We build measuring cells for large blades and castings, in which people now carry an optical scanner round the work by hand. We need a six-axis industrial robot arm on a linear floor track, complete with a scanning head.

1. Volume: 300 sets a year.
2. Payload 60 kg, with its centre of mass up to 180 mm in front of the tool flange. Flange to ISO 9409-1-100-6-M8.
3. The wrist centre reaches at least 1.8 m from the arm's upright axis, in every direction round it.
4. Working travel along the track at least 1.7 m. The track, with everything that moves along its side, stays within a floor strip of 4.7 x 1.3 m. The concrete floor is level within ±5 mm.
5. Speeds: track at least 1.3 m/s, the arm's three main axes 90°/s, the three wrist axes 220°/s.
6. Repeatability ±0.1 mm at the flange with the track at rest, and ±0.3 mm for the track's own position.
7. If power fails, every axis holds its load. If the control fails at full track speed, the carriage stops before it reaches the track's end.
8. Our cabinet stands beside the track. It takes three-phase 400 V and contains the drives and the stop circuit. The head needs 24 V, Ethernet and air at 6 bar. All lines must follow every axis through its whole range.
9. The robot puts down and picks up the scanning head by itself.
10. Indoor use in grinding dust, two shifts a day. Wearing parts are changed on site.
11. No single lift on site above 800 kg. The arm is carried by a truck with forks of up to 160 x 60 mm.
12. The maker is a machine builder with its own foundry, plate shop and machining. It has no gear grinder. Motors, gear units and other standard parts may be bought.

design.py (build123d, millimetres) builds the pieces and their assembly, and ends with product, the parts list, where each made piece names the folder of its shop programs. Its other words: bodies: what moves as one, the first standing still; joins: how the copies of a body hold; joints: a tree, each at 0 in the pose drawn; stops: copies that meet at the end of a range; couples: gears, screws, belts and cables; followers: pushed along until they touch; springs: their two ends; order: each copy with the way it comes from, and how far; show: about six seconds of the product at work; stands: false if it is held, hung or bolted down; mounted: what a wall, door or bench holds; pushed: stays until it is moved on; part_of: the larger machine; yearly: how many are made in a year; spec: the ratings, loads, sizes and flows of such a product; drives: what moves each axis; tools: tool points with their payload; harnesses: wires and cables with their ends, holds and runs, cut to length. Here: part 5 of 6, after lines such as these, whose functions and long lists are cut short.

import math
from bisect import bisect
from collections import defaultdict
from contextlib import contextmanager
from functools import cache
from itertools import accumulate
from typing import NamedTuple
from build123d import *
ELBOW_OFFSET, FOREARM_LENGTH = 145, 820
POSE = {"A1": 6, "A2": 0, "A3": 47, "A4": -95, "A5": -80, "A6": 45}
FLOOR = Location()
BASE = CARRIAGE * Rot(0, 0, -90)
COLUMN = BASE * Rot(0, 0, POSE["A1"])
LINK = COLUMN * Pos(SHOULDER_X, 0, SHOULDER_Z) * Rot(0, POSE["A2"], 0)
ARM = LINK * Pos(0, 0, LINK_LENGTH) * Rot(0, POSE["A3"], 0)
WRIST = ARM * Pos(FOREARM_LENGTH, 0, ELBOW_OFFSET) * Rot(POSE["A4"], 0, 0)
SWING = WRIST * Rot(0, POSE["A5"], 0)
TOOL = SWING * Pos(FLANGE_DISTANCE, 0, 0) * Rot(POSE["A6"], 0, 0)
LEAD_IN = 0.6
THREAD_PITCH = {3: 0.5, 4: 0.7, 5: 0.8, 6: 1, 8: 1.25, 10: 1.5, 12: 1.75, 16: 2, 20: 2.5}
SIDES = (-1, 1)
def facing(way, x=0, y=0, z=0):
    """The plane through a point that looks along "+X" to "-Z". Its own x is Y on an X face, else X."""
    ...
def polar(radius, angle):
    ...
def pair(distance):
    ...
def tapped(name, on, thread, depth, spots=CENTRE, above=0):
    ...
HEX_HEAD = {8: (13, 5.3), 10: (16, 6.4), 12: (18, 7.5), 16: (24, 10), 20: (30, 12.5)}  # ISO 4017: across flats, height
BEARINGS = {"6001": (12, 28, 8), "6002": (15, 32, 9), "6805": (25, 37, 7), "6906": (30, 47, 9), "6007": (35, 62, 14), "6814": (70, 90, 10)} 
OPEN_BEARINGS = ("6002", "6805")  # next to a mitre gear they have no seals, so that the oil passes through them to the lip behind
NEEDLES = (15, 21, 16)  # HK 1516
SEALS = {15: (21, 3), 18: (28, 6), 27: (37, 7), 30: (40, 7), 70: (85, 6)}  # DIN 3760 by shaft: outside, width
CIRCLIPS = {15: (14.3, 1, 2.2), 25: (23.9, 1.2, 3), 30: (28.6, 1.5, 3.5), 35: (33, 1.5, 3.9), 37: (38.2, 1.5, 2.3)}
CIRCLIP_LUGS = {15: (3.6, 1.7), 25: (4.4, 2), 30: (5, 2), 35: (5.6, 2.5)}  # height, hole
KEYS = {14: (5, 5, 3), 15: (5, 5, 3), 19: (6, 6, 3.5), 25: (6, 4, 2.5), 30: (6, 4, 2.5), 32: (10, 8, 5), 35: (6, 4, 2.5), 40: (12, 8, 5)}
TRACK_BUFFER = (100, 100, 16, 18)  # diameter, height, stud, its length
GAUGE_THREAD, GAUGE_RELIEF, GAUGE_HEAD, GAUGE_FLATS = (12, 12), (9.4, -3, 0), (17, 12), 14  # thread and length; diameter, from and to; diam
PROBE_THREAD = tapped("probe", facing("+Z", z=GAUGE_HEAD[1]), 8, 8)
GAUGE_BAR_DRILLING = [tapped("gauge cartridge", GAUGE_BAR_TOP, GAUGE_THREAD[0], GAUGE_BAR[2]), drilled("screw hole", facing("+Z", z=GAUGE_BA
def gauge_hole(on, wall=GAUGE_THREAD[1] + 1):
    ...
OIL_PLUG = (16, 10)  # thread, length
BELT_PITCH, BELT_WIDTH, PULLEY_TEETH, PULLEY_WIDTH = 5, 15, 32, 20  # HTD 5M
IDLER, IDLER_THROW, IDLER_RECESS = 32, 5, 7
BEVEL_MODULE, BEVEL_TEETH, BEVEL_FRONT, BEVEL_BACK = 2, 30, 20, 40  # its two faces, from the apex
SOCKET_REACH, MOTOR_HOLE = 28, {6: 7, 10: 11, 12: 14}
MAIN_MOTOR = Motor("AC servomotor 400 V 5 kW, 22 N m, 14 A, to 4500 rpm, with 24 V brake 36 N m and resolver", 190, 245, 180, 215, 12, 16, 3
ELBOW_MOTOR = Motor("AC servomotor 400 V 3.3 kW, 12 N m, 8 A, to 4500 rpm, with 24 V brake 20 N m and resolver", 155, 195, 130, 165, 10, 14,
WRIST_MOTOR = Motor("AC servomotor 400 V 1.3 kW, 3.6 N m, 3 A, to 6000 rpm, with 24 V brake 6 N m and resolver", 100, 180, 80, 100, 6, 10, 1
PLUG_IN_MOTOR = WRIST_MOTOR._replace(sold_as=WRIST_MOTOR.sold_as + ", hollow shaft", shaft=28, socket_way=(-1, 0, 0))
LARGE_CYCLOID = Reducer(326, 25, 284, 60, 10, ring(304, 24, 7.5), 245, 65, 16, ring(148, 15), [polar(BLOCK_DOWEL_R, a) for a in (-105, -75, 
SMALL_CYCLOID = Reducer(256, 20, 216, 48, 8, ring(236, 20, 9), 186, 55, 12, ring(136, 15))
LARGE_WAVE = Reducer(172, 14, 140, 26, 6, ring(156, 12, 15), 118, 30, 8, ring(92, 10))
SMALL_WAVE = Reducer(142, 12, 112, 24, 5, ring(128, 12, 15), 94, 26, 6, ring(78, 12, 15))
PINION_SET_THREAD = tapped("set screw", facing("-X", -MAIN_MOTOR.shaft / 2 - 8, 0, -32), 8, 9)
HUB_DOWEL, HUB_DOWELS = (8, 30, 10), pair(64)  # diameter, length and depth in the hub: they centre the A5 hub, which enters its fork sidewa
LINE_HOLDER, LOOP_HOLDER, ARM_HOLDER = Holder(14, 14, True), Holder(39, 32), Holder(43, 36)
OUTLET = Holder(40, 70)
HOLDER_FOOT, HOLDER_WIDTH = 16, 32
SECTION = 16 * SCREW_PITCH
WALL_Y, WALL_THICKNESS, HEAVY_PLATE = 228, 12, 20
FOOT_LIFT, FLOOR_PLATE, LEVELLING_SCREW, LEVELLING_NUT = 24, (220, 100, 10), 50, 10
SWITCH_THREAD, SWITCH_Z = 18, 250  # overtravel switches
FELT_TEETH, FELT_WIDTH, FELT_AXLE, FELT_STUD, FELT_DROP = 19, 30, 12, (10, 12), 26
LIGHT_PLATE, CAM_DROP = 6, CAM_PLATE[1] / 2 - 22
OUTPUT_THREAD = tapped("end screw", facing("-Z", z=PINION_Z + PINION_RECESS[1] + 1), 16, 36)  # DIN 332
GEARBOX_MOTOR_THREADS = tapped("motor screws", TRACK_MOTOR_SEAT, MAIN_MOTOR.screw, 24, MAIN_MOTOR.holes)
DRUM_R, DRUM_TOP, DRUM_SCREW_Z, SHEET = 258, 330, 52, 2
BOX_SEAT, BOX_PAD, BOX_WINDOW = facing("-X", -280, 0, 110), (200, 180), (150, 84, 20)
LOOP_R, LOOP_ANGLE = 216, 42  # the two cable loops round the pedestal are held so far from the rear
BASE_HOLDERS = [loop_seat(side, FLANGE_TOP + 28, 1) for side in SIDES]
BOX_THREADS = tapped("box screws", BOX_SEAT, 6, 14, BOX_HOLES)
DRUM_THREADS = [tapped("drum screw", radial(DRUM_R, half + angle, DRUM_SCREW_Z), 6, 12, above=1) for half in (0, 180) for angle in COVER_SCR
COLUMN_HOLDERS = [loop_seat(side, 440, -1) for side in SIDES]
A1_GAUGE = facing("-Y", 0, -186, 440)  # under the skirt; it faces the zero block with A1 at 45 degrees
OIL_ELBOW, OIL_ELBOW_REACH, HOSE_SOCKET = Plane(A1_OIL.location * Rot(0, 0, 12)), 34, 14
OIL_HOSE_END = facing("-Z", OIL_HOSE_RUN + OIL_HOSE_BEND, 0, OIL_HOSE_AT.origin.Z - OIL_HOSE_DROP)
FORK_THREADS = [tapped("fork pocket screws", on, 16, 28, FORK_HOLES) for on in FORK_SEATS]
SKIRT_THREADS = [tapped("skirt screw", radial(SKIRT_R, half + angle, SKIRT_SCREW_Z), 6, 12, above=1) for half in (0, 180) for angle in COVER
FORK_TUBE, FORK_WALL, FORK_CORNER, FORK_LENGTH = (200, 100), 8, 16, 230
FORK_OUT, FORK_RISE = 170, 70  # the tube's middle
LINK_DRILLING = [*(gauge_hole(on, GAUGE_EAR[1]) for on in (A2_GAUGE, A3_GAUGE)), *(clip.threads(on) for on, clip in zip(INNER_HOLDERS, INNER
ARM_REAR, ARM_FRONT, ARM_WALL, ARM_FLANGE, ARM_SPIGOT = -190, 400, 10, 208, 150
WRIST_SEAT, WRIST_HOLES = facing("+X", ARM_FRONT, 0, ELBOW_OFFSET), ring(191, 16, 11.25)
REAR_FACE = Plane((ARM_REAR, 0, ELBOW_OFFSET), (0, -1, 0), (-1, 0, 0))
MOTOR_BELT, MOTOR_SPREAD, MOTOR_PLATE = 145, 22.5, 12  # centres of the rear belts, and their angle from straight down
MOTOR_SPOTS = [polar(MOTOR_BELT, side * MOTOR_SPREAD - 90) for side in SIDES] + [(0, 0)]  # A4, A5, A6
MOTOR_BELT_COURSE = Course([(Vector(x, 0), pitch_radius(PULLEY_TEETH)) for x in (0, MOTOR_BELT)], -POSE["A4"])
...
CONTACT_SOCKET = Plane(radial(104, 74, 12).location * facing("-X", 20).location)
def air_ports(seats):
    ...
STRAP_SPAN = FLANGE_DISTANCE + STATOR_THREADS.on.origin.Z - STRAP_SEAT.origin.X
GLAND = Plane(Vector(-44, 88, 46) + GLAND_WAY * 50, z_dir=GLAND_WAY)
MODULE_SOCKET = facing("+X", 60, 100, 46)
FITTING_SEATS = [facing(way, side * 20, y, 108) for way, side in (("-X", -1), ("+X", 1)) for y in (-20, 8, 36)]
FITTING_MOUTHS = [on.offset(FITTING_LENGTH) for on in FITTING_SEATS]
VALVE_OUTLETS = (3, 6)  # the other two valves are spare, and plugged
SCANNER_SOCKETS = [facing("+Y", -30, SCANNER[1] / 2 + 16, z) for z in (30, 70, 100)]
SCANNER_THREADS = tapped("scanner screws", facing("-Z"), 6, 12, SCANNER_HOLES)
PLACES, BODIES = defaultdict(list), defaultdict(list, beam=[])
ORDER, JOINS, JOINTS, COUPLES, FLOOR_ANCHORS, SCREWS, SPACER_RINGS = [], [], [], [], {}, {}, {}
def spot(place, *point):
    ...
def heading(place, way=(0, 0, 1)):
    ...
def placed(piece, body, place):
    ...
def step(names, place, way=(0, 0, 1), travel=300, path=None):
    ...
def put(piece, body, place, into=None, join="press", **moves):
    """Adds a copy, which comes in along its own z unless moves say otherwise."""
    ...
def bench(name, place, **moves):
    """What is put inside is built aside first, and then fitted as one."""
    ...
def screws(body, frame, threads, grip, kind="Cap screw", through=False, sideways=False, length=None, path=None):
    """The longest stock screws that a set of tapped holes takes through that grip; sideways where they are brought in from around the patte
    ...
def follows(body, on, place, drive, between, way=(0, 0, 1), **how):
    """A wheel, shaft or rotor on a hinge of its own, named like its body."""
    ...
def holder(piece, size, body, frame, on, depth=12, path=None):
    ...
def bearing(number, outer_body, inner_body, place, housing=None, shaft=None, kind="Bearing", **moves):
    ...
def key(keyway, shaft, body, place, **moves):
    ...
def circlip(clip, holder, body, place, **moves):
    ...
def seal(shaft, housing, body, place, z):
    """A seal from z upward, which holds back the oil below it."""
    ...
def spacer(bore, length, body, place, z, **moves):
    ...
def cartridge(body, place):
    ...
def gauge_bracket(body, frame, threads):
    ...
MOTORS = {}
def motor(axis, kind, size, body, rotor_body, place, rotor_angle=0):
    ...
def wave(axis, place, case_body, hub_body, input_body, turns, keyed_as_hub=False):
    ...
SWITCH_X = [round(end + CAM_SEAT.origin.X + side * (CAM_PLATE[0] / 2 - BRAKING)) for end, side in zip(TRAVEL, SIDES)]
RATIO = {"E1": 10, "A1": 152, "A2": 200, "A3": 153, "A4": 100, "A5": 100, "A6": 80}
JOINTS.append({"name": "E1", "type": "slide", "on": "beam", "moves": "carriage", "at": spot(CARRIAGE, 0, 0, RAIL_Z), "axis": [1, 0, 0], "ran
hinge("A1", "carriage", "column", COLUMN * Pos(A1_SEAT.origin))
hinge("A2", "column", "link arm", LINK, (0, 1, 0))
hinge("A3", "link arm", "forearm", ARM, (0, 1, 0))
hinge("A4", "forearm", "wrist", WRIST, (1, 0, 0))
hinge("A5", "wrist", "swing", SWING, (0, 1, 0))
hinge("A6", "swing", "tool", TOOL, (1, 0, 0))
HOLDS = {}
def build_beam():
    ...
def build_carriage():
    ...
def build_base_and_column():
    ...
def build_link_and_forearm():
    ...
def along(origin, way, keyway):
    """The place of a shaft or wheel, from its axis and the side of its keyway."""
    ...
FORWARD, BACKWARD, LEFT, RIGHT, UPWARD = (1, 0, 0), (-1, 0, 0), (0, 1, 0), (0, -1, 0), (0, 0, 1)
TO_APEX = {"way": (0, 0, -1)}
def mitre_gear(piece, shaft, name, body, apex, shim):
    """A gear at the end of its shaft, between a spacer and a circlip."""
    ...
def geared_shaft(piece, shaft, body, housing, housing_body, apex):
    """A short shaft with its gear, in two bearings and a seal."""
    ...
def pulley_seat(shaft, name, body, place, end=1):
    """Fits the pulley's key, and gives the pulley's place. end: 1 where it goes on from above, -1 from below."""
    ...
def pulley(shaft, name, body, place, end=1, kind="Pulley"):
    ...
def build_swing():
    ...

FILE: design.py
def build_wrist():
    a5_apex, a6_apex = WRIST * along((-A5_BELT, 0, 0), BACKWARD, RIGHT), WRIST * along((-A6_BELT, 0, 0), FORWARD, RIGHT)
    a4_place = WRIST * along((-FOREARM_LENGTH, 0, 0), FORWARD, RIGHT)
    with bench("wrist", WRIST, way=FORWARD, travel=750):
        put("Wrist body", "wrist", WRIST)
        with bench("A6 shaft", WRIST, way=BACKWARD):
            a6_shaft = put("A6 drive shaft", "A6 shaft", a6_apex)
            circlip(A6_SHAFT.circlips[0], a6_shaft, "A6 shaft", a6_apex, way=(0, 0, -1))
            key(A6_SHAFT.keys[0], a6_shaft, "A6 shaft", a6_apex)
            a6_gear = put("Right-hand mitre gear 15", "A6 shaft", a6_apex, a6_shaft)
            spacer(15, THROAT_SPACER, "A6 shaft", a6_apex, BEVEL_BACK)
        bearing("6002", "wrist", "A6 shaft", a6_apex * Pos(0, 0, BEVEL_BACK + THROAT_SPACER), "Wrist body-1", a6_shaft)
        circlip(A6_SHAFT.circlips[1], a6_shaft, "A6 shaft", a6_apex)
        put("Bearing cover", "wrist", WRIST * THROAT_SEAT.location)
        screws("wrist", WRIST, THROAT_THREADS, THROAT_COVER[1])
        for on in A5_BUFFER_SEATS:
            put("A5 buffer", "wrist", WRIST * on.location, travel=40)
        with bench("A5 tube", WRIST, way=BACKWARD, travel=900):
            a5_tube = put("A5 drive tube", "A5 tube", a5_apex)
            put("Needle bearing", "A5 tube", a5_apex * Pos(0, 0, TUBE_NOSE + NEEDLE_DEPTH - NEEDLES[2]), a5_tube, **TO_APEX)
            put("Shaft seal 15", "A5 tube", a5_apex * facing("-Z", z=TUBE_NOSE + SEALS[15][1] + LEAD_IN).location, a5_tube)
            with bench("A5 tube's housing", a5_apex, **TO_APEX):
                housing = put("Bearing housing", "wrist", a5_apex)
                seal(27, housing, "wrist", a5_apex, TUBE_SEAL)
            bearing("6805", "wrist", "A5 tube", a5_apex * Pos(0, 0, TUBE_BEARING), housing, a5_tube, "Open bearing", **TO_APEX)
            circlip(TUBE_HOUSING_CLIP, housing, "wrist", a5_apex)
            a5_gear = mitre_gear("Mitre gear 25", A5_TUBE, a5_tube, "A5 tube", a5_apex, TUBE_SPACER)
        screws("wrist", WRIST, TUBE_HOUSING_CUTS[-1], HOUSING_FLANGE[1])
        with bench("A4 reducer", WRIST, way=BACKWARD, travel=900):  # the tube is pressed in while the wave generator's open end stands on an anvil
            case, _, generator = wave("A4", WRIST * along(A4_SEAT.origin, BACKWARD, RIGHT), "wrist", "forearm", "A4 tube", -1)
            with bench("A4 tube", WRIST, way=BACKWARD, travel=800):
                a4_tube = put("A4 drive tube", "A4 tube", a4_place, generator)
                key(A4_TUBE.keys[0], a4_tube, "A4 tube", a4_place)
        screws("wrist", WRIST, A4_THREADS, LARGE_WAVE.flange)
        follows("A4 tube", "forearm", a4_place * Pos(0, 0, A4_PULLEY_X), "A4", (generator, case), ratio=RATIO["A4"], unit=True)
        neck = ARM * WRIST_SEAT.location
        put("Wrist neck", "forearm", neck, way=(0, 0, -1), travel=800)
        screws("forearm", neck * facing("-Z", z=NECK_LENGTH + LARGE_WAVE.height).location, LARGE_WAVE.hub_cut, NECK_WEB)

        with bench("swing", WRIST, way=FORWARD):
            nose_gear = build_swing()
            case, _, generator = wave("A5", SWING * A5_SEAT.location, "swing", "wrist", "A5 input", -1, True)
            screws("swing", SWING, A5_THREADS, LARGE_WAVE.flange)
        input_place, idler_apex = WRIST * facing("-Y").location, SWING * along((0, 0, 0), RIGHT, UPWARD)
        with bench("A5 input", WRIST, way=RIGHT):
            a5_input = put("A5 input shaft", "A5 input", input_place, generator)
            key(A5_INPUT.keys[0], a5_input, "A5 input", input_place)
        follows("A5 input", "wrist", input_place * Pos(0, 0, OUTER_PULLEY), "A5", (generator, case), ratio=RATIO["A5"], unit=True, **TO_APEX)
        with bench("trunnion", input_place):
            trunnion = put("Trunnion", "wrist", input_place)
            with bench("A6 idler", idler_apex, **TO_APEX):
                idler = put("A6 idler tube", "A6 idler", idler_apex)
                seal(15, idler, "A6 idler", idler_apex, INPUT_SEAL)
                bearing("6805", "wrist", "A6 idler", idler_apex * Pos(0, 0, INNER_BEARING), trunnion, idler, "Open bearing", **TO_APEX)
                idler_gear = mitre_gear("Mitre gear 25", A6_IDLER, idler, "A6 idler", idler_apex, SHIM)
            seal(30, trunnion, "wrist", input_place, IDLER_SEAL)
            bearing("6906", "wrist", "A6 idler", idler_apex * Pos(0, 0, IDLER_BEARING), trunnion, idler)
            circlip(A6_IDLER.circlips[1], idler, "A6 idler", idler_apex)
        screws("wrist", WRIST, TRUNNION_THREADS, TRUNNION_FLANGE)
        for piece, at in zip(("Hub dowel", "Hub diamond pin"), HUB_DOWELS):  # the trunnion has centred the swing before its hub is pinned and screwed
            put(piece, "wrist", WRIST * A5_HUB.location * Pos(*at, -HUB_DOWEL[2]), "Wrist body-1")
        screws("wrist", WRIST * A5_SEAT.location, LARGE_WAVE.hub_cut, CHEEK_GRIP, "Painted screw")
        follows("A6 idler", "swing", idler_apex * Pos(0, 0, INNER_PULLEY), "A6 input", (idler_gear, nose_gear), ratio=1, **TO_APEX)
        carrier, crosses = WRIST * CARRIER_SEAT.location, {}
        with bench("gear carrier", carrier):
            put("Gear carrier", "wrist", carrier)
            for body, piece, shaft, x in (("A5 cross", "Long cross shaft", A5_CROSS, -A5_BELT), ("A6 cross", "Short cross shaft", A6_CROSS, -A6_BELT)):
                apex = WRIST * along((x, 0, 0), RIGHT, UPWARD)
                crosses[body] = *geared_shaft(piece, shaft, body, "Gear carrier-1", "wrist", apex), apex
        screws("wrist", WRIST, CARRIER_THREADS, CARRIER_FLANGE)
        for axis, kind, shaft, z, (far_shaft, far_name, far_body, far_place) in (("A6", "Step-up pulley", A6_CROSS, INNER_PULLEY, (A6_IDLER, idler, "A6 idler", idler_apex)),
                                                                                 ("A5", "Plain pulley", A5_CROSS, OUTER_PULLEY, (A5_INPUT, a5_input, "A5 input", input_place))):
            body, size = f"{axis} cross", WRIST_BELTS[axis]
            name, _, apex = crosses[body]
            plain, place = pulley(shaft, name, body, apex, kind=kind), pulley_seat(far_shaft, far_name, far_body, far_place)
            with bench(f"{axis} belt", place):
                flanged = put(f"Pulley {far_shaft.keys[1][0]}", far_body, place, far_name)
                belt = put(f"{axis} wrist belt", "wrist", WRIST * facing("+Y", y=-z - PULLEY_WIDTH).location, way=(0, 0, -1))
            follows(body, "wrist", apex * Pos(0, 0, z), far_body, (plain, flanged), belt=belt, **TO_APEX)
            put(f"Belt tensioner {size.height}", "wrist", WRIST * IDLER_SEAT.location * Pos(*size.post) * Rot(0, 0, size.setting))
            screws("wrist", WRIST, IDLER_THREADS[axis], size.height - IDLER_RECESS)
        bearing("6001", "wrist", "A5 input", input_place * Pos(0, 0, BRIDGE_BEARING), shaft=a5_input)
        put("Pulley bridge", "wrist", input_place)  # the belts are tensioned once it is on
        screws("wrist", input_place, BRIDGE_THREADS, BRIDGE_FOOT, through=True)
        follows("A5 tube", "wrist", a5_apex * Pos(0, 0, A5_PULLEY), "A5 cross", (a5_gear, crosses["A5 cross"][1]), ratio=-1, **TO_APEX)
        follows("A6 shaft", "wrist", a6_apex * Pos(0, 0, A6_TAIL), "A6 cross", (a6_gear, crosses["A6 cross"][1]), ratio=1)
        cover = WRIST * COVER_SEAT.location
        put("Cover plug", "wrist", cover * COVER_PLUG_SEAT.offset(-COVER_WALL).location, put("Wrist cover", "wrist", cover))
        screws("wrist", WRIST, COVER_THREADS, COVER_GRIP, "Painted screw")
        put("Cover plug", "wrist", WRIST * A5_DOWEL_SEAT.offset(-PLUG_THICKNESS).location, "Wrist body-1")
        for on in WRIST_OIL:
            put("Oil plug", "wrist", WRIST * on.location)
        cartridge("wrist", WRIST * A5_GAUGE.location)
    screws("forearm", ARM, WRIST_THREADS, NECK_FLANGE, "Painted screw", sideways=True)
    gauge_bracket("wrist", WRIST, A4_GAUGE_CUTS[-1])

    # Each long shaft is located in the wrist, and floats at its rear end
    bearing("6007", "forearm", "A4 tube", ARM * SHAFT_BEARING.offset(-BEARINGS["6007"][2]).location, shaft=a4_tube)
    circlip(A4_TUBE.circlips[0], a4_tube, "A4 tube", a4_place, path=[(0, 0, 150)])
    driven = {"A4": pulley(A4_TUBE, a4_tube, "A4 tube", a4_place, -1), "A5": pulley(A5_TUBE, a5_tube, "A5 tube", a5_apex)}
    spacer(25, REAR_SPACER, "A5 tube", a5_apex, A5_PULLEY + PULLEY_WIDTH)
    bearing("6805", "forearm", "A5 tube", a5_apex * Pos(0, 0, REAR_BEARING), shaft=a5_tube)
    circlip(A5_TUBE.circlips[1], a5_tube, "A5 tube", a5_apex)
    key(A6_SHAFT.keys[1], a6_shaft, "A6 shaft", a6_apex)
    rear, belts = ARM * REAR_FACE.location, {}
    for axis, side, x in (("A4", -1, A4_PULLEY_X), ("A5", 1, A5_PULLEY_X)):
        belts[axis] = put("Motor belt", "forearm", rear * Pos(0, 0, ARM_REAR - x - PULLEY_WIDTH) * Rot(0, 0, side * MOTOR_SPREAD - 90))
    nut_plates = [rear * Pos(*at, NUT_POCKET - LIGHT_PLATE) for at in MOTOR_SPOTS[:2]]
    put("Plate dowel", "forearm", rear * Pos(*PLATE_DOWELS[0], -PLATE_DOWEL[1] / 2), "Forearm-1")
    put("Plate diamond pin", "forearm", rear * facing("-Z", *PLATE_DOWELS[1], PLATE_DOWEL[1] / 2).location, "Forearm-1", way=(0, 0, -1))
    with bench("motor plate", rear):
        put("Motor plate", "forearm", rear)
        for place in nut_plates:
            put("Nut plate", "forearm", place, way=(0, 0, -1))
    screws("forearm", ARM, REAR_THREADS, MOTOR_PLATE)
    for axis, at, x, nut_plate in zip(("A4", "A5"), MOTOR_SPOTS, (A4_PULLEY_X, A5_PULLEY_X), nut_plates):
        place = rear * Pos(*at, MOTOR_PLATE) * Rot(0, 0, 180)
        with bench(f"{axis} motor", place):
            _, rotor = motor(axis, "Wrist", WRIST_MOTOR, "forearm", f"{axis} rotor", place, -POSE["A4"])
            wheel = put("Pulley 19", f"{axis} rotor", place * Rot(0, 0, -POSE["A4"]) * Pos(0, 0, ARM_REAR - MOTOR_PLATE - x - PULLEY_WIDTH), rotor, way=(0, 0, -1))
        screws("forearm", nut_plate, NUT_PLATE_THREADS, MOTOR_PLATE - NUT_POCKET + WRIST_MOTOR.flange, through=True)
        follows(f"{axis} rotor", "forearm", place, f"{axis} tube", (wheel, driven[axis]), way=(0, 0, -1), belt=belts[axis])
    motor("A6", "Plug-in", PLUG_IN_MOTOR, "forearm", "A6 shaft", rear * Pos(0, 0, MOTOR_PLATE), -POSE["A4"])
    screws("forearm", rear, WRIST_MOTOR_THREADS, WRIST_MOTOR.flange)
    for on in BELT_HOLES:
        put("Belt cap", "forearm", ARM * on.location, "Forearm-1", travel=15)


TOOL_FACE = TOOL * FLANGE_FACE.location
CHANGER_AT, TOOL_SIDE_AT, MOUNT_AT, SCANNER_AT = (TOOL_FACE * Pos(0, 0, z) for z in accumulate((UNION, CHANGER, CHANGER, MOUNT)))
MODULE_AT = TOOL_FACE * MODULE_SEAT.location * Pos(0, -MODULE_FOOT_Y)
EQUIPMENT = ARM * PAD_SEAT.location

def build_tool():
    with bench("tool flange", TOOL_FACE):
        put("Tool flange", "tool", TOOL_FACE)
        put("Flange pin", "tool", TOOL_FACE * Pos(*ISO_PIN[0], -10), "Tool flange-1")
    screws("tool", TOOL_FACE * Pos(0, 0, FLANGE_BACK - SMALL_WAVE.height), SMALL_WAVE.hub_cut, FLANGE_GRIP)
    step([placed("Union rotor", "tool", TOOL_FACE), placed("Union stator", "swing", TOOL_FACE)], TOOL_FACE)
    screws("tool", TOOL_FACE, FLANGE_THREADS, UNION_GRIP)
    put("Torque strap", "swing", SWING * STRAP_SEAT.location * Pos(STRAP_SPAN / 2, 0))
    screws("swing", SWING, STRAP_THREADS, STRAP)
    screws("swing", TOOL_FACE, STATOR_THREADS, STRAP)
    put("Changer robot side", "tool", CHANGER_AT)
    screws("tool", TOOL_FACE, CHANGER_THREADS, 22)
    with bench("scanning head", TOOL_SIDE_AT):
        put("Scanner mount", "tool", MOUNT_AT)
        put("Scanner", "tool", SCANNER_AT)
        screws("tool", SCANNER_AT, SCANNER_THREADS, 30)
        put("Changer tool side", "tool", TOOL_SIDE_AT, way=(0, 0, -1))
        screws("tool", MOUNT_AT, MOUNT_THREADS, 22)
    step([placed("Valve module", "swing", MODULE_AT), *(placed("Valve module fitting", "swing", MODULE_AT * on.location) for on in FITTING_SEATS)], MODULE_AT)
    screws("swing", TOOL_FACE, MODULE_THREADS, 12)
    put("Valve module cover", "swing", MODULE_AT * Pos(0, 87, 72))
    for k, on in enumerate(FITTING_MOUTHS, 1):
        if k not in VALVE_OUTLETS:
            put("Blanking plug", "swing", MODULE_AT * on.location, f"Valve module fitting-{k}", travel=20)
    for body, frame, seats in (("swing", TOOL_FACE, STATOR_PORTS), ("tool", TOOL_FACE, ROTOR_PORTS), ("tool", CHANGER_AT, CHANGER_PORTS)):
        for on in seats:
            put("Air elbow", body, frame * on.location, travel=20)
    put("Equipment plate", "forearm", EQUIPMENT)
    screws("forearm", ARM, PAD_THREADS, EQUIPMENT_THICKNESS)
    HOLDS["hood"] = holder("Line holder", LINE_HOLDER, "forearm", EQUIPMENT, HOOD_HOLDER, EQUIPMENT_THICKNESS)
    slide = EQUIPMENT * RETRACTOR.location
    slider = placed("Retractor slider", "retractor", slide)
    step([placed("Retractor rail", "forearm", slide), slider], slide)
    screws("forearm", EQUIPMENT, RETRACTOR_THREADS, RAIL_END + 1, through=True)
    JOINTS.append({"name": "retractor", "type": "slide", "on": "forearm", "moves": "retractor", "at": spot(slide, 0, 0, 9), "axis": heading(slide, FORWARD), "range": [0, RETRACTOR_STROKE]})
    HOLDS["conduit end"] = {"by": slider, "at": spot(slide, 0, 0, OUTLET.height), "along": heading(slide, FORWARD)}
    put("Retractor spring", "forearm", EQUIPMENT * SPRING_SEAT.location)
    holder("Outlet guide", OUTLET, "forearm", EQUIPMENT, OUTLET_GUIDE, EQUIPMENT_THICKNESS)
    stalk = EQUIPMENT * STALK_SEAT.location
    step([placed("Target stalk", "forearm", stalk), placed("Tracker target", "forearm", stalk * Pos(0, 0, STALK_LENGTH))], stalk)
    screws("forearm", EQUIPMENT, STALK_THREADS, STALK_FOOT, through=True)


CONNECTOR_BOX_AT = BASE * BOX_SEAT.location * Pos(0, -CONNECTOR_BOX_RISE)
BOARD_BOX_PLACE = CONNECTOR_BOX_AT * Pos(*BOARD_BOX_AT, CONNECTOR_BOX.depth + LID)
BOARD_AT = BOARD_BOX_PLACE * facing("-Z", z=BOARD_BOX.depth - BOARD_SPACER).location
X30_AT = CONNECTOR_BOX_AT * X30_SEAT.location
BULKHEADS = {}


def build_covers():
    put("Drum rear", "carriage", BASE * Rot(0, 0, 180), way=FORWARD)
    put("Skirt half", "column", COLUMN * Rot(0, 0, 180), way=FORWARD)
    put("Connector box", "carriage", CONNECTOR_BOX_AT)
    entry = CONNECTOR_BOX_AT * ENTRY_AT
    rubber = placed("Entry seal", "carriage", entry * Pos(0, 0, ENTRY_SEAL[0]))
    step([placed("Entry frame", "carriage", entry), rubber], entry)
    screws("carriage", BASE, BOX_THREADS, CONNECTOR_BOX.wall + ENTRY_GRIP)
    HOLDS.update({f"{name} entry": {"by": rubber, "at": spot(entry, *at, sum(ENTRY_SEAL) / 2), "along": heading(entry, (0, 0, -1))} for name, (at, _) in ENTRY_WAYS.items()})
    step([placed(piece, "carriage", X30_AT * Pos(0, 0, z)) for piece, z in (("Motor socket", 0), ("Motor socket insert", -X30_BACK), ("Motor plug", X30_HEIGHT))], X30_AT)
    screws("carriage", CONNECTOR_BOX_AT, X30_THREADS, X30_GRIP, through=True)
    for name, (on, diameter) in SOCKETS.items():
        BULKHEADS[name] = put("Air bulkhead" if name == "air" else f"Feed-through M{diameter}", "carriage", CONNECTOR_BOX_AT * on.location, travel=40)
    put("Earth stud", "carriage", CONNECTOR_BOX_AT * EARTH_SOCKET[0].location, travel=40)
    for on, diameter in (*SOCKETS.values(), EARTH_SOCKET):
        put(f"Lock nut M{diameter}", "carriage", CONNECTOR_BOX_AT * on.location * facing("-Z", z=-SOCKET_WALL).location, travel=20)
    with bench("board box", BOARD_BOX_PLACE):
        put("Connector lid", "carriage", CONNECTOR_BOX_AT * CONNECTOR_BOX.mouth.location)
        put("Board box", "carriage", BOARD_BOX_PLACE)
        screws("carriage", BOARD_BOX_PLACE, BOARD_BOX_CUTS[-1], LID, through=True)
    screws("carriage", CONNECTOR_BOX_AT, CONNECTOR_BOX.lid_threads, LID)
    with bench("converter", BOARD_BOX_PLACE):
        lid = BOARD_BOX_PLACE * BOARD_BOX.mouth.location
        put("Board lid", "carriage", lid)
        step([placed("Board spacer", "carriage", lid * Pos(*at, -BOARD_SPACER)) for at in BOARD_POSTS], BOARD_AT)
        screws("carriage", lid, tapped("spacers", Plane.XY, 3, 6, BOARD_POSTS), LID)
        put("Converter board", "carriage", BOARD_AT)
        screws("carriage", BOARD_AT, tapped("spacers", Plane.XY, 3, 6, BOARD_HOLES), BOARD_THICKNESS)
    screws("carriage", BOARD_BOX_PLACE, BOARD_BOX.lid_threads, LID)
    put("Drum front", "carriage", BASE, way=FORWARD)
    for threads in DRUM_THREADS:
        screws("carriage", BASE, threads, SHEET, "Bright screw")
    put("Skirt half", "column", COLUMN, way=FORWARD)
    for threads in SKIRT_THREADS:
        screws("column", COLUMN, threads, SHEET, "Bright screw")
    hose = put("Oil hose", "column", COLUMN * OIL_ELBOW.location, "Oil elbow-1", way=FORWARD, travel=170)
    put("Oil hose cap", "column", COLUMN * OIL_ELBOW.location * OIL_HOSE_END.location, hose, travel=40)
    for k, threads in enumerate(FORK_THREADS, 1):
        seat_place = COLUMN * threads.on.location
        with bench(f"fork pocket {k}", seat_place):  # fillet welds
            back = put("Fork plate", "column", seat_place)
            gussets = [put("Fork gusset", "column", seat_place * along((x + WALL_THICKNESS / 2, 0, 0), BACKWARD, UPWARD), back, "weld", way=FORWARD) for x, _ in pair(FORK_LENGTH - 40)]
            put("Fork tube", "column", seat_place * along((0, FORK_RISE, FORK_OUT), BACKWARD, UPWARD), gussets, "weld", way=FORWARD)
        screws("column", COLUMN, threads, WALL_THICKNESS, "Hex bolt")
    put("Equipment hood", "forearm", EQUIPMENT * facing("-Z", *HOOD_AT, EQUIPMENT_THICKNESS + HOOD.depth).location, way=(0, 0, -1))
    screws("forearm", EQUIPMENT, HOOD_THREADS, HOOD_LIP, through=True)


for build in (build_beam, build_carriage, build_base_and_column, build_link_and_forearm, build_wrist, build_tool, build_covers):
    build()


# ---------------------------------------------------------------- Wiring
# The cabinet, which is left out, holds the main switch, the fuses, the seven servo drives, the brake outputs, the contactors and the stop circuit that cuts them.
#   400 V from each drive: E1, A1 and A2 14 A, A3 8 A, A4 to A6 3 A; through the chain to X30 and the arm harness, E1 directly
#   24 V 1 A from a brake output to each brake, on a pair in its motor cable
#   24 V 0.5 A and RS-485 through X31 to the converter board, which excites and reads the six resolvers; E1's resolver goes to its drive
#   24 V 2 A and valve signals through X71, Ethernet through X74, and air at 6 bar, along the dress pack to the valve module,
#     from there by two hoses and a cable to the rotary feed-through, likewise from its rotor to the changer, and over the changer's contacts to the scanner
#   earth to every motor in its cable, and by 10 mm2 to studs on the connector box and the beam
#   24 V 0.1 A to each overtravel switch, whose output is part of the stop circuit
MOTOR_CABLES = {"A1": (4, 12, 14), "A2": (4, 12, 14), "A3": (2.5, 11, 8), "A4": (0.75, 8.5, 3), "A5": (0.75, 8.5, 3), "A6": (0.75, 8.5, 3)}  # mm2, diameter, amps
RESOLVER_COLOURS = ("white", "brown", "green", "yellow", "grey", "pink")
PLUGS = {"X31": "M23", "X71": "M23", "X74": "M12 8", "air": "fitting"}
TOOL_LINES = {"X71": {"kind": "ready-made 8x0.34 screened robot cable", "amps": 2}, "X74": {"kind": "Cat5e two-pair robot cable"}, "air": {"kind": "blue PU hose 8x6"}}  # 24 V and 0 V have two cores each


def led(frame, *points):
    return [spot(frame, *point) for point in points]


def breakout(frame, at, way):
    return {"at": spot(frame, *at), "along": heading(frame, tuple(Vector(way).normalized()))}


def plug(on, by, frame, at, way=UPWARD):
    return {"on": on, "by": by, "at": spot(frame, *at), "out": heading(frame, way)}


def earth_ring(number, way):
    place = PLACES["Earth stud"][number - 1]
    return {"on": f"Earth stud-{number}", "by": "ring M8", "at": spot(place, 0, 0, HEX_HEAD[8][1]), "out": list(way), "row": heading(place)}


def open_end(at, way):
    return {"by": "open", "at": list(at), "out": list(way)}


def motor_plugs(*axes):
    return {f"{axis} {line}": plug(stator, "M23", place, elbow + Vector(size.socket_way) * SOCKET_REACH, size.socket_way) | {"keyed": "coded insert and axis label"}
            for axis in axes for (stator, _), size, place in [MOTORS[axis]] for line, elbow in zip(("power", "resolver"), size.elbows)}


def box_plugs(side, *names):
    """Plugs on the feed-throughs: side 1 is outside the box, -1 inside."""
    return {name: plug(BULKHEADS[name], PLUGS[name], CONNECTOR_BOX_AT * SOCKETS[name][0].location, (0, 0, BULKHEAD_ENDS[side > 0]), (0, 0, side)) | {"keyed": "coded insert"} for name in names}


def motor_connector(piece, z, side):
    return plug("Motor socket-1", "heavy-duty", X30_AT, (0, 0, z), (0, 0, side)) | {"drawn": f"{piece}-1", "amps": 16, "mm2": 4}


def axis_cables(axis):
    """X30 has six modules of six contacts: the phases lie in the first three, the earths in the fourth and the brakes in the last two.
    At the motor the cores lie in the order of its 6-pole M23 insert, whose third contact is the leading earth."""
    (area, diameter, amps), number = MOTOR_CABLES[axis], int(axis[1])
    cores = [(f"{axis} U", "black", amps), (f"{axis} V", "brown", amps), ("PE", "green-yellow", 0), (f"{axis} BRAKE", "red 0.75 mm2", 1), ("BRAKE 0V", "blue 0.75 mm2", 1), (f"{axis} W", "grey", amps)]
    pins = (3 * number - 2, 3 * number - 1, 18 + number, 23 + 2 * number, 24 + 2 * number, 3 * number)
    return [{"kind": f"6x{area} screened robot cable 600 V", "d": diameter, "from": "X30", "to": f"{axis} power",
             "cores": [[net, str(pin), str(k), colour, load] for k, (pin, (net, colour, load)) in enumerate(zip(pins, cores), 1)]},
            {"kind": "6x0.25 screened twisted-pair robot cable", "d": 6.5, "from": "board", "to": f"{axis} resolver",
             "cores": [[net, str(pin), str(k), colour, 0.05] for k, ((net, pin), colour) in enumerate(zip(resolver_pins(number), RESOLVER_COLOURS), 1)]}]


def loop_round_pedestal(side):
    """A loop that runs out along the drum's floor, turns upward and comes back under the column."""
    low, high = BASE_HOLDERS[0].origin.Z + LOOP_HOLDER.height, COLUMN_HOLDERS[0].origin.Z - LOOP_HOLDER.height
    course = ((30, 0), (60, 0), (90, 0), (120, 0.15), (131, 0.5), (120, 0.85), (90, 1), (60, 1), (30, 1))
    return [spot(BASE, *polar(LOOP_R, 180 + side * (LOOP_ANGLE + turn) + rise * POSE["A1"]), low + rise * (high - low)) for turn, rise in course]


def loop_under_hood():
    """A half circle from the inlet's side over to the slider."""
    inlet, outlet = (Vector(RETRACTOR.origin.X - HOLDER_WIDTH / 2, y, EQUIPMENT_THICKNESS + size.height) for y, size in ((HOOD_INLET, LINE_HOLDER), (HOOD_OUTLET, OUTLET)))
    half = (inlet - outlet) / 2
    return led(EQUIPMENT, *(outlet + half + half * across - Vector(back * half.length, 0) for across, back in (polar(1, angle) for angle in range(0, 180, 30))))


def held(*names):
    return {name: HOLDS[name] for name in names}


ARM_HARNESS = {
    "name": "Arm", "after": "Lock nut M8-1",
    "ends": {"X30": motor_connector("Motor socket insert", -X30_BACK, -1), "board": {"board": "Converter board-1", "ref": "J2"}, **motor_plugs(*MOTOR_CABLES)},
    "holds": held("motors entry", "resolvers entry", "base", "plate", "column", "root", "elbow", *(f"{end} clamp" for end in COMB_WAYS)) | {
        "well": breakout(COLUMN, (-176, -30, 528), (0.2, -0.8, 0.6)),
        "side": breakout(COLUMN, (-112, -128, 556), (0.75, -0.65, 0)), "shoulder": breakout(COLUMN, (140, 245, 800), (0, 0, 1)), "rear": breakout(ARM, (10, 18, -96), (-1, 0, -0.05))},
    "runs": [
        {"via": ["X30", 330, *led(CONNECTOR_BOX_AT, (0, -55, 58), (40, 20, 66)), "motors entry", 155, "base"], "cover": "ties"},
        {"via": ["board", 208, "resolvers entry", 185, "base"], "cover": "ties"},
        {"via": ["base", 1140, *loop_round_pedestal(-1), "plate"], "cover": "braid"},
        {"via": ["plate", 230, *led(COLUMN, (-185, 60, 450)), "well", 130, "side"], "cover": "ties"},
        ["well", 255, *led(COLUMN, (-168, -80, 600), (-160, -110, 670)), "A1 power"],
        ["well", 295, *led(COLUMN, (-160, -60, 610), (-150, -100, 710)), "A1 resolver"],
        {"via": ["side", 760, *led(COLUMN, (0, -140, 560), (125, -100, 580), (155, 0, 620), (180, 110, 660), (185, 200, 668), (160, 245, 720)), "shoulder"], "cover": "braid"},
        ["shoulder", 205, *led(COLUMN, (165, 230, 905)), "A2 power"],
        ["shoulder", 230, *led(COLUMN, (175, 260, 905)), "A2 resolver"],
        {"via": ["side", 367, *led(COLUMN, (-10, -205, 552), (100, -238, 552)), "column"], "cover": "conduit 32"},
        {"via": ["column", 780, *led(COLUMN, (300, -285, 575), (305, -385, 670), (330, -360, 770), (350, -275, 830)), "root"], "cover": "conduit 32"},
        {"via": ["root", 1450, *led(LINK, (0, -262, 430), (0, -247, 700), (0, -247, 790), (0, -295, 860), (15, -390, 850), (100, -435, 795), (190, -360, 745)), "elbow"], "cover": "conduit 32"},
        {"via": ["elbow", 435, *led(ARM, (220, -80, 70), (185, 5, 30), (110, 20, -58)), "rear"], "cover": "ties"},
        *(["rear", length, f"{end} clamp"] for end, length in zip(COMB_WAYS, (175, 165, 160, 155, 150, 150, 155, 165))),
        ["A3 power clamp", 395, *led(ARM, (-200, 50, -110), (-190, 130, -175), (-130, 205, -180)), "A3 power"],
        ["A3 resolver clamp", 475, *led(ARM, (-205, 35, -115), (-205, 130, -185), (-135, 240, -165)), "A3 resolver"],
        *([f"{end} clamp", length, end] for end, length in (("A4 power", 94), ("A4 resolver", 140), ("A5 power", 92), ("A5 resolver", 140))),
        ["A6 power clamp", 620, *led(ARM, (-215, 15, -100), (-255, 100, -115), (-285, 160, 20), (-310, 150, 180)), "A6 power"],
        ["A6 resolver clamp", 660, *led(ARM, (-225, 0, -105), (-275, 100, -125), (-305, 170, 20), (-345, 170, 180)), "A6 resolver"],
    ],
    "cables": [cable for axis in MOTOR_CABLES for cable in axis_cables(axis)],
}
DATA_LEAD = {
    "name": "Data", "after": "Lock nut M8-1",
    "ends": {**box_plugs(-1, "X31"), "board": {"board": "Converter board-1", "ref": "J1"}},
    "runs": [["X31", 190, *led(CONNECTOR_BOX_AT, (0, 20, 80), (-30, -8, 92)), "board"]],
    "cables": [{"kind": "4x0.34 screened twisted-pair cable", "d": 5.8, "from": "X31", "to": "board",
                "cores": [[net, str(k), str(pin), colour, 0.5] for k, ((net, pin), colour) in enumerate(zip(DATA_PINS.items(), RESOLVER_COLOURS), 1)]}],
}
# The three lines go through one gland and are plugged under the valve module's cover; they end at the gland
DRESS_PACK = {
    "name": "Dress pack", "after": "Lock nut M8-1",
    "ends": box_plugs(-1, *TOOL_LINES) | {"tool": plug("Valve module-1", "mould", MODULE_AT * GLAND.location, (0, 0, 0)) | {"fitted_in_place": True}},
    "holds": held(*(f"dress {name}" for name in ("base", "plate", "left", "chin", "root", "elbow")), *(f"{name} entry" for name in TOOL_LINES), "hood", "conduit end") | {
        "side": breakout(COLUMN, (-105, 140, 554), (0.75, 0.65, 0))},
    "runs": [
        *([name, inside, f"{name} entry", outside, "dress base"] for name, inside, outside in (("X71", 125, 210), ("X74", 71, 170), ("air", 85, 150))),
        {"via": ["dress base", 1140, *loop_round_pedestal(1), "dress plate"], "cover": "conduit 29"},
        ["dress plate", 390, *led(COLUMN, (-205, -60, 445), (-205, 10, 505), (-170, 80, 545)), "side"],
        {"via": ["side", 358, *led(COLUMN, (-10, 208, 552), (100, 246, 550)), "dress left"], "cover": "conduit 42"},
        {"via": ["dress left", 316, *led(COLUMN, (350, 200, 580)), "dress chin"], "cover": "conduit 42"},
        {"via": ["dress chin", 960, *led(LINK, (56, -150, -255), (40, -360, -225), (10, -475, -40)), "dress root"], "cover": "conduit 42"},
        {"via": ["dress root", 1310, *led(LINK, (0, -448, 590), (0, -448, 680), (-10, -470, 760), (60, -560, 780), (200, -480, 715), (280, -330, 680)), "dress elbow"], "cover": "conduit 32"},
        ["dress elbow", 690, *led(ARM, (328, -135, 125), (340, -100, 220), (350, 10, 280), (305, 110, 294)), *led(EQUIPMENT, (170, HOOD_INLET, 22)), "hood"],
        ["hood", 310, *loop_under_hood(), "conduit end"],
        {"via": ["conduit end", 1750, *led(EQUIPMENT, (125, HOOD_OUTLET, 78), (230, HOOD_OUTLET, 78)), *led(COLUMN, (860, -64, 1480), (1080, -130, 1350), (1230, -90, 1200)),
                 spot(MODULE_AT * GLAND.location, 0, 0, 130), "tool"], "cover": "conduit 26"},
    ],
    "cables": [line | {"d": TOOL_LINE_D[name], "from": name, "to": "tool"} for name, line in TOOL_LINES.items()],
}
HOSE, HYBRID = {"kind": "black PU hose 6x4", "d": 6}, {"kind": "ready-made 8x0.25 screened twisted-pair cable", "d": 6.5, "amps": 1}  # the cable has two pairs for 24 V and two for Ethernet


def elbow_end(number):
    return plug(f"Air elbow-{number}", "fitting", PLACES["Air elbow"][number - 1] * ELBOW_MOUTH.location, ())


def link(name, line, start, end, *way):
    return {"name": name, "ends": {"in": start, "out": end}, "runs": [["in", *way, "out"]], "cables": [line | {"from": "in", "to": "out"}]}


TOOL_LINKS = [
    *(link(f"Valve hose {k}", HOSE, plug(f"Valve module fitting-{outlet}", "fitting", MODULE_AT * FITTING_MOUTHS[outlet - 1].location, ()), elbow_end(k), 215, spot(TOOL_FACE, side * 100, 135, 86))
      for k, (side, outlet) in enumerate(zip(SIDES, VALVE_OUTLETS), 1)),
    *(link(f"Changer hose {k}", HOSE, elbow_end(2 + k), elbow_end(4 + k), 75) for k in (1, 2)),
    link("Stator lead", HYBRID, plug("Valve module-1", "M12 8", MODULE_AT * MODULE_SOCKET.location, ()), plug("Union stator-1", "lead", TOOL_FACE * STATOR_LEAD.location, ()), 190, spot(TOOL_FACE, 155, 72, 44)),
    link("Rotor lead", HYBRID, plug("Union rotor-1", "lead", TOOL_FACE * ROTOR_LEAD.location, ()), plug("Changer robot side-1", "M12 8", CHANGER_AT * CONTACT_SOCKET.location, ()), 83),
]
SCANNER_LEAD = {
    "name": "Scanner",
    "ends": {"changer": plug("Changer tool side-1", "M12 8", TOOL_SIDE_AT * CHANGER_SOCKET.location, (0, 0, 0)), "scanner": plug("Scanner-1", "M12 8", SCANNER_AT * SCANNER_SOCKETS[0].location, (0, 0, 0))},
    "runs": [["changer", 175, spot(MOUNT_AT, -30, 205, 60), "scanner"]],
    "cables": [HYBRID | {"from": "changer", "to": "scanner"}],
}
CHAIN_CABLE = round((UPPER_LINKS + LOWER_LINKS) * CHAIN_PITCH + 2 * CHAIN_CLAMP_AT + math.pi * CHAIN_R)
TRACK_ENDS = {"X30": motor_connector("Motor plug", X30_HEIGHT + X30_HOOD + X30_GLAND, 1) | {"fitted_in_place": True}, **box_plugs(1, *SOCKETS), **motor_plugs("E1"), "earth": earth_ring(3, LEFT)}
TRACK_CABLES = TOOL_LINES | {
    "X30": {"kind": "ready-made 8x4 + 4x2.5 + 24x0.75 screened chain cable 600 V", "amps": 14}, "X31": {"kind": "ready-made 4x0.5 screened chain cable", "amps": 0.5},
    "E1 power": {"kind": "ready-made 6x2.5 screened chain cable 600 V", "amps": 14}, "E1 resolver": {"kind": "ready-made 6x0.25 screened chain cable", "amps": 0.05}}
TRACK_TAILS = {"E1 resolver": [350, [-570, 533, 700], [-562, 490, 825]], "E1 power": [460, [-555, 547, 720], [-558, 470, 880]], "X30": [590], "earth": [680, [-300, 560, 665], [-160, 450, 688]],
               "air": [640], "X74": [600], "X71": [580], "X31": [600]}  # from the chain's moving end


def track_line(name):
    """From the cabinet along the trough, through its own way in the chain, to its plug on the carriage."""
    diameter, fixed, moving = CHAIN_LINES[name], f"{name} fixed end", f"{name} moving end"
    line = ({"cables": [TRACK_CABLES[name] | {"d": diameter, "from": "cabinet", "to": name}]} if name in TRACK_CABLES
            else {"wires": [["PE", "cabinet.1", "earth.1", "10 mm2 green-yellow flex", 0]]})
    return {"name": f"Track {name}", "ends": {"cabinet": open_end((CHAIN_FIXED_X + CHAIN_CLAMP_AT + 400, CHAIN_Y + CHAIN_WAYS[name], LID + 1 + diameter / 2), BACKWARD), name: TRACK_ENDS[name]},
            "holds": held(fixed, moving), "runs": [["cabinet", 402, fixed], {"via": [fixed, CHAIN_CABLE, moving], "chain": True}, [moving, *TRACK_TAILS[name], name]], **line}


SWITCH_LEADS = [
    {"name": f"Overtravel {k}", "ends": {"switch": plug(f"Overtravel switch-{k}", "lead", FLOOR, (x, SWITCH_Y + SWITCH_LENGTH, SWITCH_Z), LEFT), "cabinet": open_end((x + 80, -440, 4), LEFT)},
     "runs": [["switch", 440, [x + 30, -275, 220], [x + 80, -280, 60], [x + 80, -350, 6], "cabinet"]],
     "cables": [{"kind": "ready-made 3x0.34 sensor cable", "d": 4.7, "from": "switch", "to": "cabinet", "amps": 0.1}]} for k, x in enumerate(SWITCH_X, 1)]
BEAM_EARTH = {"name": "Beam earth", "ends": {"stud": earth_ring(2, LEFT), "cabinet": open_end((SECTION + 60, 454, 40), RIGHT)}, "runs": [["stud", 365, "cabinet"]],
              "wires": [["PE", "cabinet.1", "stud.1", "10 mm2 green-yellow flex", 0]]}
HARNESSES = [ARM_HARNESS, DATA_LEAD, DRESS_PACK, *TOOL_LINKS, SCANNER_LEAD, *map(track_line, CHAIN_LINES), *SWITCH_LEADS, BEAM_EARTH]

# ---------------------------------------------------------------- Pieces
ORANGE, BLACK, GREEN_GREY = "#d9692a paint", "#1c1d1f paint", "#3a4238 paint"
MILD, IRON, CAST_ALLOY, ALLOY, SHAFT_STEEL = "mild steel S235", "ductile iron", "aluminium A356", "aluminium 6061-T6", "alloy steel 42CrMo4"
HARD_SHAFTING, STRUCTURAL = "hardened shaft steel", "structural steel S355"
MADE = {
    (MILD, GREEN_GREY): ["Beam top", "Beam wall", "Beam rib", "Beam foot", "Floor plate", "Fishplate", "Chain trough"],
    (STRUCTURAL, GREEN_GREY): ["End plate"],
    (MILD, BLACK): ["Cam plate", "Chain driver", "Switch bracket", "Fork tube", "Fork plate", "Fork gusset", "Connector lid", "Board lid", "Drum front", "Drum rear", "Skirt half", "Torque strap"],
    (MILD, ORANGE): ["Motor plate", "Gauge bracket"],
    (MILD, "blackened steel"): ["Nut plate", "Eccentric ring", "Zero block"],
    (STRUCTURAL, "blackened steel"): ["Stop keeper"],
    ("steel C45", "blackened steel"): ["Rail", "Rack"],
    (IRON, ORANGE): ["Carriage", "Base", "Column", "Link arm"],
    (CAST_ALLOY, ORANGE): ["Forearm", "Wrist body", "Swing housing"],
    (CAST_ALLOY, BLACK): ["Connector box", "Board box", "Equipment hood"],
    (ALLOY, ORANGE): ["Wiper block", "Wrist neck", "Wrist cover"],
    (ALLOY, "aluminium"): ["Gear carrier", "Pinion housing", "Bearing cover", "Elbow bracket", "Equipment plate", "Scanner mount", "Pulley bridge"],
    ("aluminium 5052-H32", "aluminium"): ["Crush block"],
    (SHAFT_STEEL, "steel"): ["Track pinion", "Roller pin", "Eccentric pin", "Side roller pin", "Trunnion", "A4 drive tube", "A5 drive tube", "Long cross shaft", "Short cross shaft", "A6 idler tube", "Bearing housing"],
    (HARD_SHAFTING, "steel"): ["A6 drive shaft", "A5 input shaft"],  # needles run on them
    (SHAFT_STEEL, "blackened steel"): ["Tool flange", "Stop post", "Stop block", "Trailing stop"],
    ("stainless steel 303", "stainless steel"): ["Gauge cartridge", "Zero post"],
    ("felt", "grey felt"): ["Wiper felt"],
    ("spring steel", "steel"): ["Retractor spring"],
    ("FR4", "green plastic"): ["Converter board"],
}


def threaded(*cuts, stud=None):
    threads = [{"male": False, "d": cut.size, "pitch": THREAD_PITCH[cut.size], "from": spot(cut.on.location, *at, 0), "to": spot(cut.on.location, *at, cut.bottom)} for cut in cuts for at in cut.spots]
    if stud:
        threads.append({"male": True, "d": stud[0], "pitch": THREAD_PITCH[stud[0]], "from": [0, 0, 0], "to": [0, 0, -stud[1]]})
    return {"threads": threads} if threads else {}


def bought(sold_as, finish, grams, *cuts, material="steel", stud=None):
    return {"bought": sold_as, "finish": finish, "material": material, "grams": round(grams, 1 if grams < 10 else None), **threaded(*cuts, stud=stud)}


def fine_thread(diameter, low, high, male=True):
    return {"threads": [{"male": male, "d": diameter, "pitch": FINE_PITCH[diameter], "from": [0, 0, high], "to": [0, 0, low]}]}


LARGE_UNIT, SMALL_UNIT = "two-stage cycloidal reducer 3700 N m, with input pinion", "two-stage cycloidal reducer 1600 N m, with input pinion"

GEARBOX_UNIT, ROLLER_UNIT = "hypoid right-angle servo gearbox 10:1, 600 N m", "track roller bearing PWTR 3580-2RS, sealed and greased for life"
UNION_UNIT = "rotary feed-through with ball bearings and slip ring, ISO 9409-1-100: two air ways 10 bar, 24 V 2 A, Ethernet, a lead with plug on each side"
CHAIN_UNIT = f"energy chain 47 x 115, R{CHAIN_R}, {UPPER_LINKS + BEND_LINKS + LOWER_LINKS} links, with separators, end brackets and strain-relief clamps"
FELT_UNIT, RETRACTOR_UNIT = "felt lubricating pinion module 4, 19 teeth, on an axle with grease nipple", "conduit retraction slide with clamp and end stops, stroke 150"
MITRE_GEAR = "spiral mitre gear module 2, 30 teeth, hardened and ground"
ENTRY_UNIT = "split cable entry frame IP65 for a cut-out of 150 x 84, with gasket and slit sealing inserts for 15 lines"
X30_KIT = "heavy-duty connector kit 24B: bulkhead housing, hood with gland, and two inserts of 6 modules of 6 crimp contacts, 16 A 500 V, to 4 mm2"
CHANGER_UNIT, VALVE_UNIT, TARGET_UNIT = "pneumatic tool changer 150 kg with 8-pole spring contact blocks", "valve and signal module 24 V for the tool changer", "tracker reflector on a ball-joint stalk"
PIECES = {name: {"folder": name.lower().replace(" ", "_"), "material": material, "finish": finish} for (material, finish), names in MADE.items() for name in names}
PIECES["Gauge cartridge"] |= threaded(stud=GAUGE_THREAD)
for name, holes in (("Column", [gauge_hole(A1_GAUGE)]), ("Link arm", LINK_DRILLING[:2]), ("Wrist body", [gauge_hole(A5_GAUGE)]), ("Gauge bracket", GAUGE_BAR_DRILLING[:1])):
    PIECES[name] |= threaded(*holes)
PIECES |= {
    "Roller inner ring": bought(ROLLER_UNIT, "steel", 250), "Roller tyre": bought(ROLLER_UNIT, "steel", 590),
    "Felt gear": bought(FELT_UNIT, "grey felt", 45, material="felt"), "Felt gear axle": bought(FELT_UNIT, "zinc steel", 120, stud=FELT_STUD),
    "Levelling screw": {"bought": f"ISO4017 M20x{LEVELLING_SCREW}", "finish": "zinc steel"}, "Levelling nut": {"bought": "ISO4035 M20"}, "Splice pin": {"bought": "ISO2338 16x40"},
    "Gearbox housing": bought(GEARBOX_UNIT, "#2b2e30 paint", 36000, GEARBOX_MOTOR_THREADS), "Gearbox output": bought(GEARBOX_UNIT, "steel", 11000, OUTPUT_THREAD),
    "Gearbox input": bought(GEARBOX_UNIT, "steel", 1500), "Gearbox sight glass": bought(GEARBOX_UNIT, "zinc steel", 40),
    "Track buffer": bought("rubber buffer 100 x 100, stud M16", "black rubber", 1100, material="rubber", stud=TRACK_BUFFER[2:]),
    "Stop sleeve": bought("polyurethane tube 50 x 40 x 50, 90 Shore A", "black rubber", 42, material="rubber"),
    "Energy chain lower run": bought(CHAIN_UNIT, "black plastic", 2000, material="PA6"), "Energy chain upper run": bought(CHAIN_UNIT, "black plastic", 3700, CHAIN_THREADS, material="PA6"),
    "Chain clamp": bought(CHAIN_UNIT, "black plastic", 180, material="PA6"),
    "Overtravel switch": bought("inductive switch M18, 8 mm range, 24 V, normally closed", "chrome", 60) | fine_thread(SWITCH_THREAD, -SWITCH_LENGTH, SWITCH_NOSE),
    "Earth stud": bought("earthing stud M8", "brass", 18, material="brass", stud=(8, -BULKHEAD_ENDS[0])),
    "Base pin": {"bought": "ISO2338 16x40"}, "Flange pin": {"bought": "ISO2338 8x20"}, "Plate dowel": {"bought": "ISO2338 6x20"},
    "Base diamond pin": bought("hardened and ground diamond locating pin 16 x 40, shank p6, head 15.92 with lands of 4", "steel", 51),
    "Hub diamond pin": bought("hardened and ground diamond locating pin with internal thread 8 x 30, shank p6, head 7.96 with lands of 2.5", "steel", 9),
    "Plate diamond pin": bought("hardened and ground diamond locating pin 6 x 20, shank p6, head 5.96 with lands of 2", "steel", 4),
    "Hub dowel": bought("hardened pull dowel with internal thread, ISO 8735 8 x 30", "steel", 10), "Block dowel": bought("hardened pull dowel with internal thread, ISO 8735 12 x 60", "steel", 50),
    "Key 5x5": bought("parallel key DIN 6885 A 5 x 5 x 14", "steel", 3), "Key 6x4": bought("parallel key DIN 6885-3 A 6 x 4 x 14", "steel", 3),
    "Oil plug": bought("screw plug M16 with sealing ring", "blackened steel", 22, stud=OIL_PLUG),
    "Oil elbow": bought("swivelling push-in elbow M16, 16 mm tube", "chrome", 70, material="brass", stud=OIL_PLUG), "Oil hose cap": bought("push-in coupling with screw cap, 16 mm tube", "chrome", 55, material="brass"),
    "Oil hose": bought("oil-proof polyurethane hose 16 x 10", "#c9b8a8 plastic", 40, material="TPU"),
    "Stop pad": bought("polyurethane push-in buffer 20 x 8, for a 14 mm hole, 90 Shore A", "black rubber", 5, material="rubber"),
    "A1 input pinion": bought(LARGE_UNIT, "steel", 800, PINION_SET_THREAD), "A2 input pinion": bought(LARGE_UNIT, "steel", 520, PINION_SET_THREAD),
    "A3 input pinion": bought(SMALL_UNIT, "steel", 600, PINION_SET_THREAD),
    "Set screw M8x8": {"bought": "ISO4026 M8x8"}, "Set screw M12x20": {"bought": "ISO4026 M12x20"},
    "End washer 12": bought("washer DIN 440 13.5 x 44 x 4", "zinc steel", 43), "End washer 16": bought("washer DIN 440 17.5 x 56 x 5", "zinc steel", 87),
    "Mitre gear 15": bought(f"{MITRE_GEAR}, left hand, bore 15, keyway 5", "steel", 260), "Right-hand mitre gear 15": bought(f"{MITRE_GEAR}, right hand, bore 15, keyway 5", "steel", 260),
    "Mitre gear 25": bought(f"{MITRE_GEAR}, right hand, finish-bored to 25, keyway 6", "steel", 210),
    "Needle bearing": bought("drawn cup needle bearing HK1516-2RS, 15 x 21 x 16, greased", "steel", 15),
    "A5 buffer": bought("polyurethane buffer 30 x 5, stud M6", "black rubber", 10, material="rubber", stud=A5_BUFFER[2:]),
    "Gauge plug": bought("threaded protection plug M8", "black plastic", 1, material="PA6", stud=(PROBE_THREAD.size, 5)),
    "Thread plug": bought("threaded protection plug M8, natural", "white plastic", 1, material="PA6", stud=(PROBE_THREAD.size, 5)),
    "Belt cap": bought("blanking cap for a 44 mm hole", "black rubber", 10, material="rubber"),
    "Cable clamp": bought("split cable clamp with rubber inserts, 8 ways", "black plastic", 80, COMB_THREADS, material="PA6"),
    "Passage grommet": bought("rubber edge grommet strip 24 wide, 420 long", "black rubber", 30, material="rubber"),
    "Cover plug": bought("steel core plug 42 x 4", ORANGE, 18), "Sump cap": bought("sealing cap 200 x 13", "black rubber", 420, material="rubber NBR"),
    "Tall guide": bought("hinged conduit sliding guide 62, 70 high", "black plastic", 140, material="PA6"), "Link guide": bought("hinged conduit sliding guide 74, 70 high", "black plastic", 160, material="PA6"),
    "Outlet guide": bought("aluminium sliding guide for conduit 26", "aluminium", 330, material="aluminium"),
    "Retractor rail": bought(RETRACTOR_UNIT, "aluminium", 140, material="aluminium"), "Retractor slider": bought(RETRACTOR_UNIT, "black plastic", 100, material="PA6"),
    "Board spacer": bought("hexagon standoff M3 x 12", "brass", 2, SPACER_THREAD, material="brass"),
    "Entry frame": bought(ENTRY_UNIT, "aluminium", 400, material="aluminium"), "Entry seal": bought(ENTRY_UNIT, "black rubber", 170, material="rubber NBR"),
    "Air bulkhead": bought("bulkhead push-in fitting 8 mm", "chrome", 25, material="brass") | fine_thread(12, BULKHEAD_ENDS[0], 0),
    "Motor socket": bought(X30_KIT, "#8d9194 paint", 190, material="aluminium"), "Motor socket insert": bought(X30_KIT, "grey plastic", 220, material="PC"),
    "Motor plug": bought(X30_KIT, "#8d9194 paint", 560, material="aluminium"),
    "Union rotor": bought(UNION_UNIT, "aluminium", 3600, CHANGER_THREADS, *air_ports(ROTOR_PORTS)[1::2], material="aluminium"),
    "Union stator": bought(UNION_UNIT, "aluminium", 2900, STATOR_THREADS, MODULE_THREADS, *air_ports(STATOR_PORTS)[1::2], material="aluminium"),
    "Changer robot side": bought(CHANGER_UNIT, "aluminium", 3400, *air_ports(CHANGER_PORTS)[1::2], material="aluminium"), "Changer tool side": bought(CHANGER_UNIT, "aluminium", 2300, material="aluminium"),
    "Valve module": bought(VALVE_UNIT, "black plastic", 1100, material="PA6"), "Valve module cover": bought(VALVE_UNIT, "aluminium", 250, material="aluminium"),
    "Valve module fitting": bought(VALVE_UNIT, "chrome", 15, material="brass"),
    "Air elbow": bought("push-in elbow M6, 6 mm tube, swivelling, 10 bar", "chrome", 12, material="brass", stud=AIR_PORT),
    "Blanking plug": bought("blanking plug for a push-in fitting, 10 bar", "black plastic", 1, material="PA6"),
    "Scanner": bought("optical 3D scanner 24 V 20 W", "#23272f paint", 2400, SCANNER_THREADS, material="aluminium"),
    "Target stalk": bought(TARGET_UNIT, BLACK, 290, material="aluminium"), "Tracker target": bought(TARGET_UNIT, "aluminium", 120, material="aluminium"),
}
for kind, size in (("Main", MAIN_MOTOR), ("Elbow", ELBOW_MOTOR), ("Wrist", WRIST_MOTOR), ("Plug-in", PLUG_IN_MOTOR)):
    sold_as = f"{size.sold_as}; power contacts in the order U, V, earth, brake plus, brake minus, W"
    PIECES |= {f"{kind} motor": bought(sold_as, BLACK, 750 * size.kg), f"{kind} motor rotor": bought(sold_as, "steel", 250 * size.kg)}
for kind, sold_as, unit, kg in (("Large", LARGE_UNIT, LARGE_CYCLOID, 46), ("Small", SMALL_UNIT, SMALL_CYCLOID, 22)):
    PIECES |= {f"{kind} reducer case": bought(sold_as, ORANGE, 300 * kg), f"{kind} reducer carrier": bought(sold_as, "steel", 340 * kg, unit.hub_cut),
               f"{kind} reducer seal": bought(sold_as, "black rubber", 3 * kg, material="rubber FKM"), f"{kind} reducer main bearing": bought(sold_as, "chrome", 35 * kg),
               f"{kind} reducer crank": bought(sold_as, "blackened steel", 30 * kg), f"{kind} reducer disc A": bought(sold_as, "steel", 100 * kg), f"{kind} reducer disc B": bought(sold_as, "steel", 100 * kg)}
for axis, unit, frame, torques, kg in (("A4", LARGE_WAVE, 40, (345, 738), 5.4), ("A5", LARGE_WAVE, 40, (345, 738), 5.4), ("A6", SMALL_WAVE, 32, (153, 395), 3)):
    sold_as = f"strain wave reducer, high-torque hat unit {frame}, {RATIO[axis]} to 1, rated {torques[0]} N m, repeated peak {torques[1]} N m, sealed, oil filled, with crossed-roller bearing"
    PIECES |= {f"{axis} reducer case": bought(sold_as, ORANGE, 500 * kg), f"{axis} reducer hub": bought(sold_as, "steel", 300 * kg, unit.hub_cut), f"{axis} reducer wave generator": bought(sold_as, "steel", 200 * kg)}
for name, length in (("Motor belt", round(MOTOR_BELT_COURSE.length)), *((f"{axis} wrist belt", belt.length) for axis, belt in WRIST_BELTS.items())):
    PIECES[name] = bought(f"timing belt round-tooth 5 mm, 15 wide, endless, {length} long", "black rubber", length / 20, material="rubber") | {"flexible": True}
for kind, sold_as, numbers in (("Bearing", "sealed ball bearing {}-2RS", BEARINGS), ("Open bearing", "open ball bearing {}, for an oil bath", OPEN_BEARINGS)):
    PIECES |= {f"{kind} {number} {part} ring": bought(sold_as.format(number), "steel", share * (outside ** 2 - bore ** 2) * width / 230)
               for number, (bore, outside, width) in BEARINGS.items() if number in numbers for part, share in (("outer", 0.6), ("inner", 0.4))}
PULLEYS = [*(("Pulley", bore, PULLEY_TEETH, "two flanges") for bore in (14, 25, 35)), ("Pulley", 30, WRIST_BELTS["A6"].teeth[1], "two flanges"), ("Pulley", 19, PULLEY_TEETH, "no flanges"),
           ("Plain pulley", 14, PULLEY_TEETH, "no flanges"), ("Step-up pulley", 14, WRIST_BELTS["A6"].teeth[0], "no flanges")]
PIECES |= {f"{kind} {bore}": bought(f"timing pulley HTD 5M, {teeth} teeth, 15 mm belt, {flanges}, finish-bored to {bore}, keyway {KEYS[bore][0]} and set screws", "aluminium",
                                    80 * (teeth / PULLEY_TEETH) ** 2, material="aluminium") for kind, bore, teeth, flanges in PULLEYS}
PIECES |= {f"Shaft seal {d}": bought(f"rotary shaft seal {d} x {outside} x {width}, type A, FKM", "black rubber", outside * width / 40, material="rubber FKM") for d, (outside, width) in SEALS.items()}
PIECES |= {name: bought(f"ground spacer ring {bore} x {outside} x {length}", "steel", (outside ** 2 - bore ** 2) * length / 162) for name, (bore, outside, length) in SPACER_RINGS.items()}
for d, (_, t, w) in CIRCLIPS.items():
    name, sold_as = ("Circlip", "shaft circlip DIN 471") if d in CIRCLIP_LUGS else ("Snap ring", "snap ring for bores, without lugs, SB")
    PIECES[f"{name} {d}"] = bought(f"{sold_as} {d} x {t}", "blackened steel", d * t * w / 50, material="spring steel") | {"flexible": True}
PIECES |= {f"Feed-through M{d}": bought(f"circular panel feed-through connector M{d}", "chrome", d * d / 7, material="brass") | fine_thread(d, BULKHEAD_ENDS[0], 0) for d in (12, 23)}
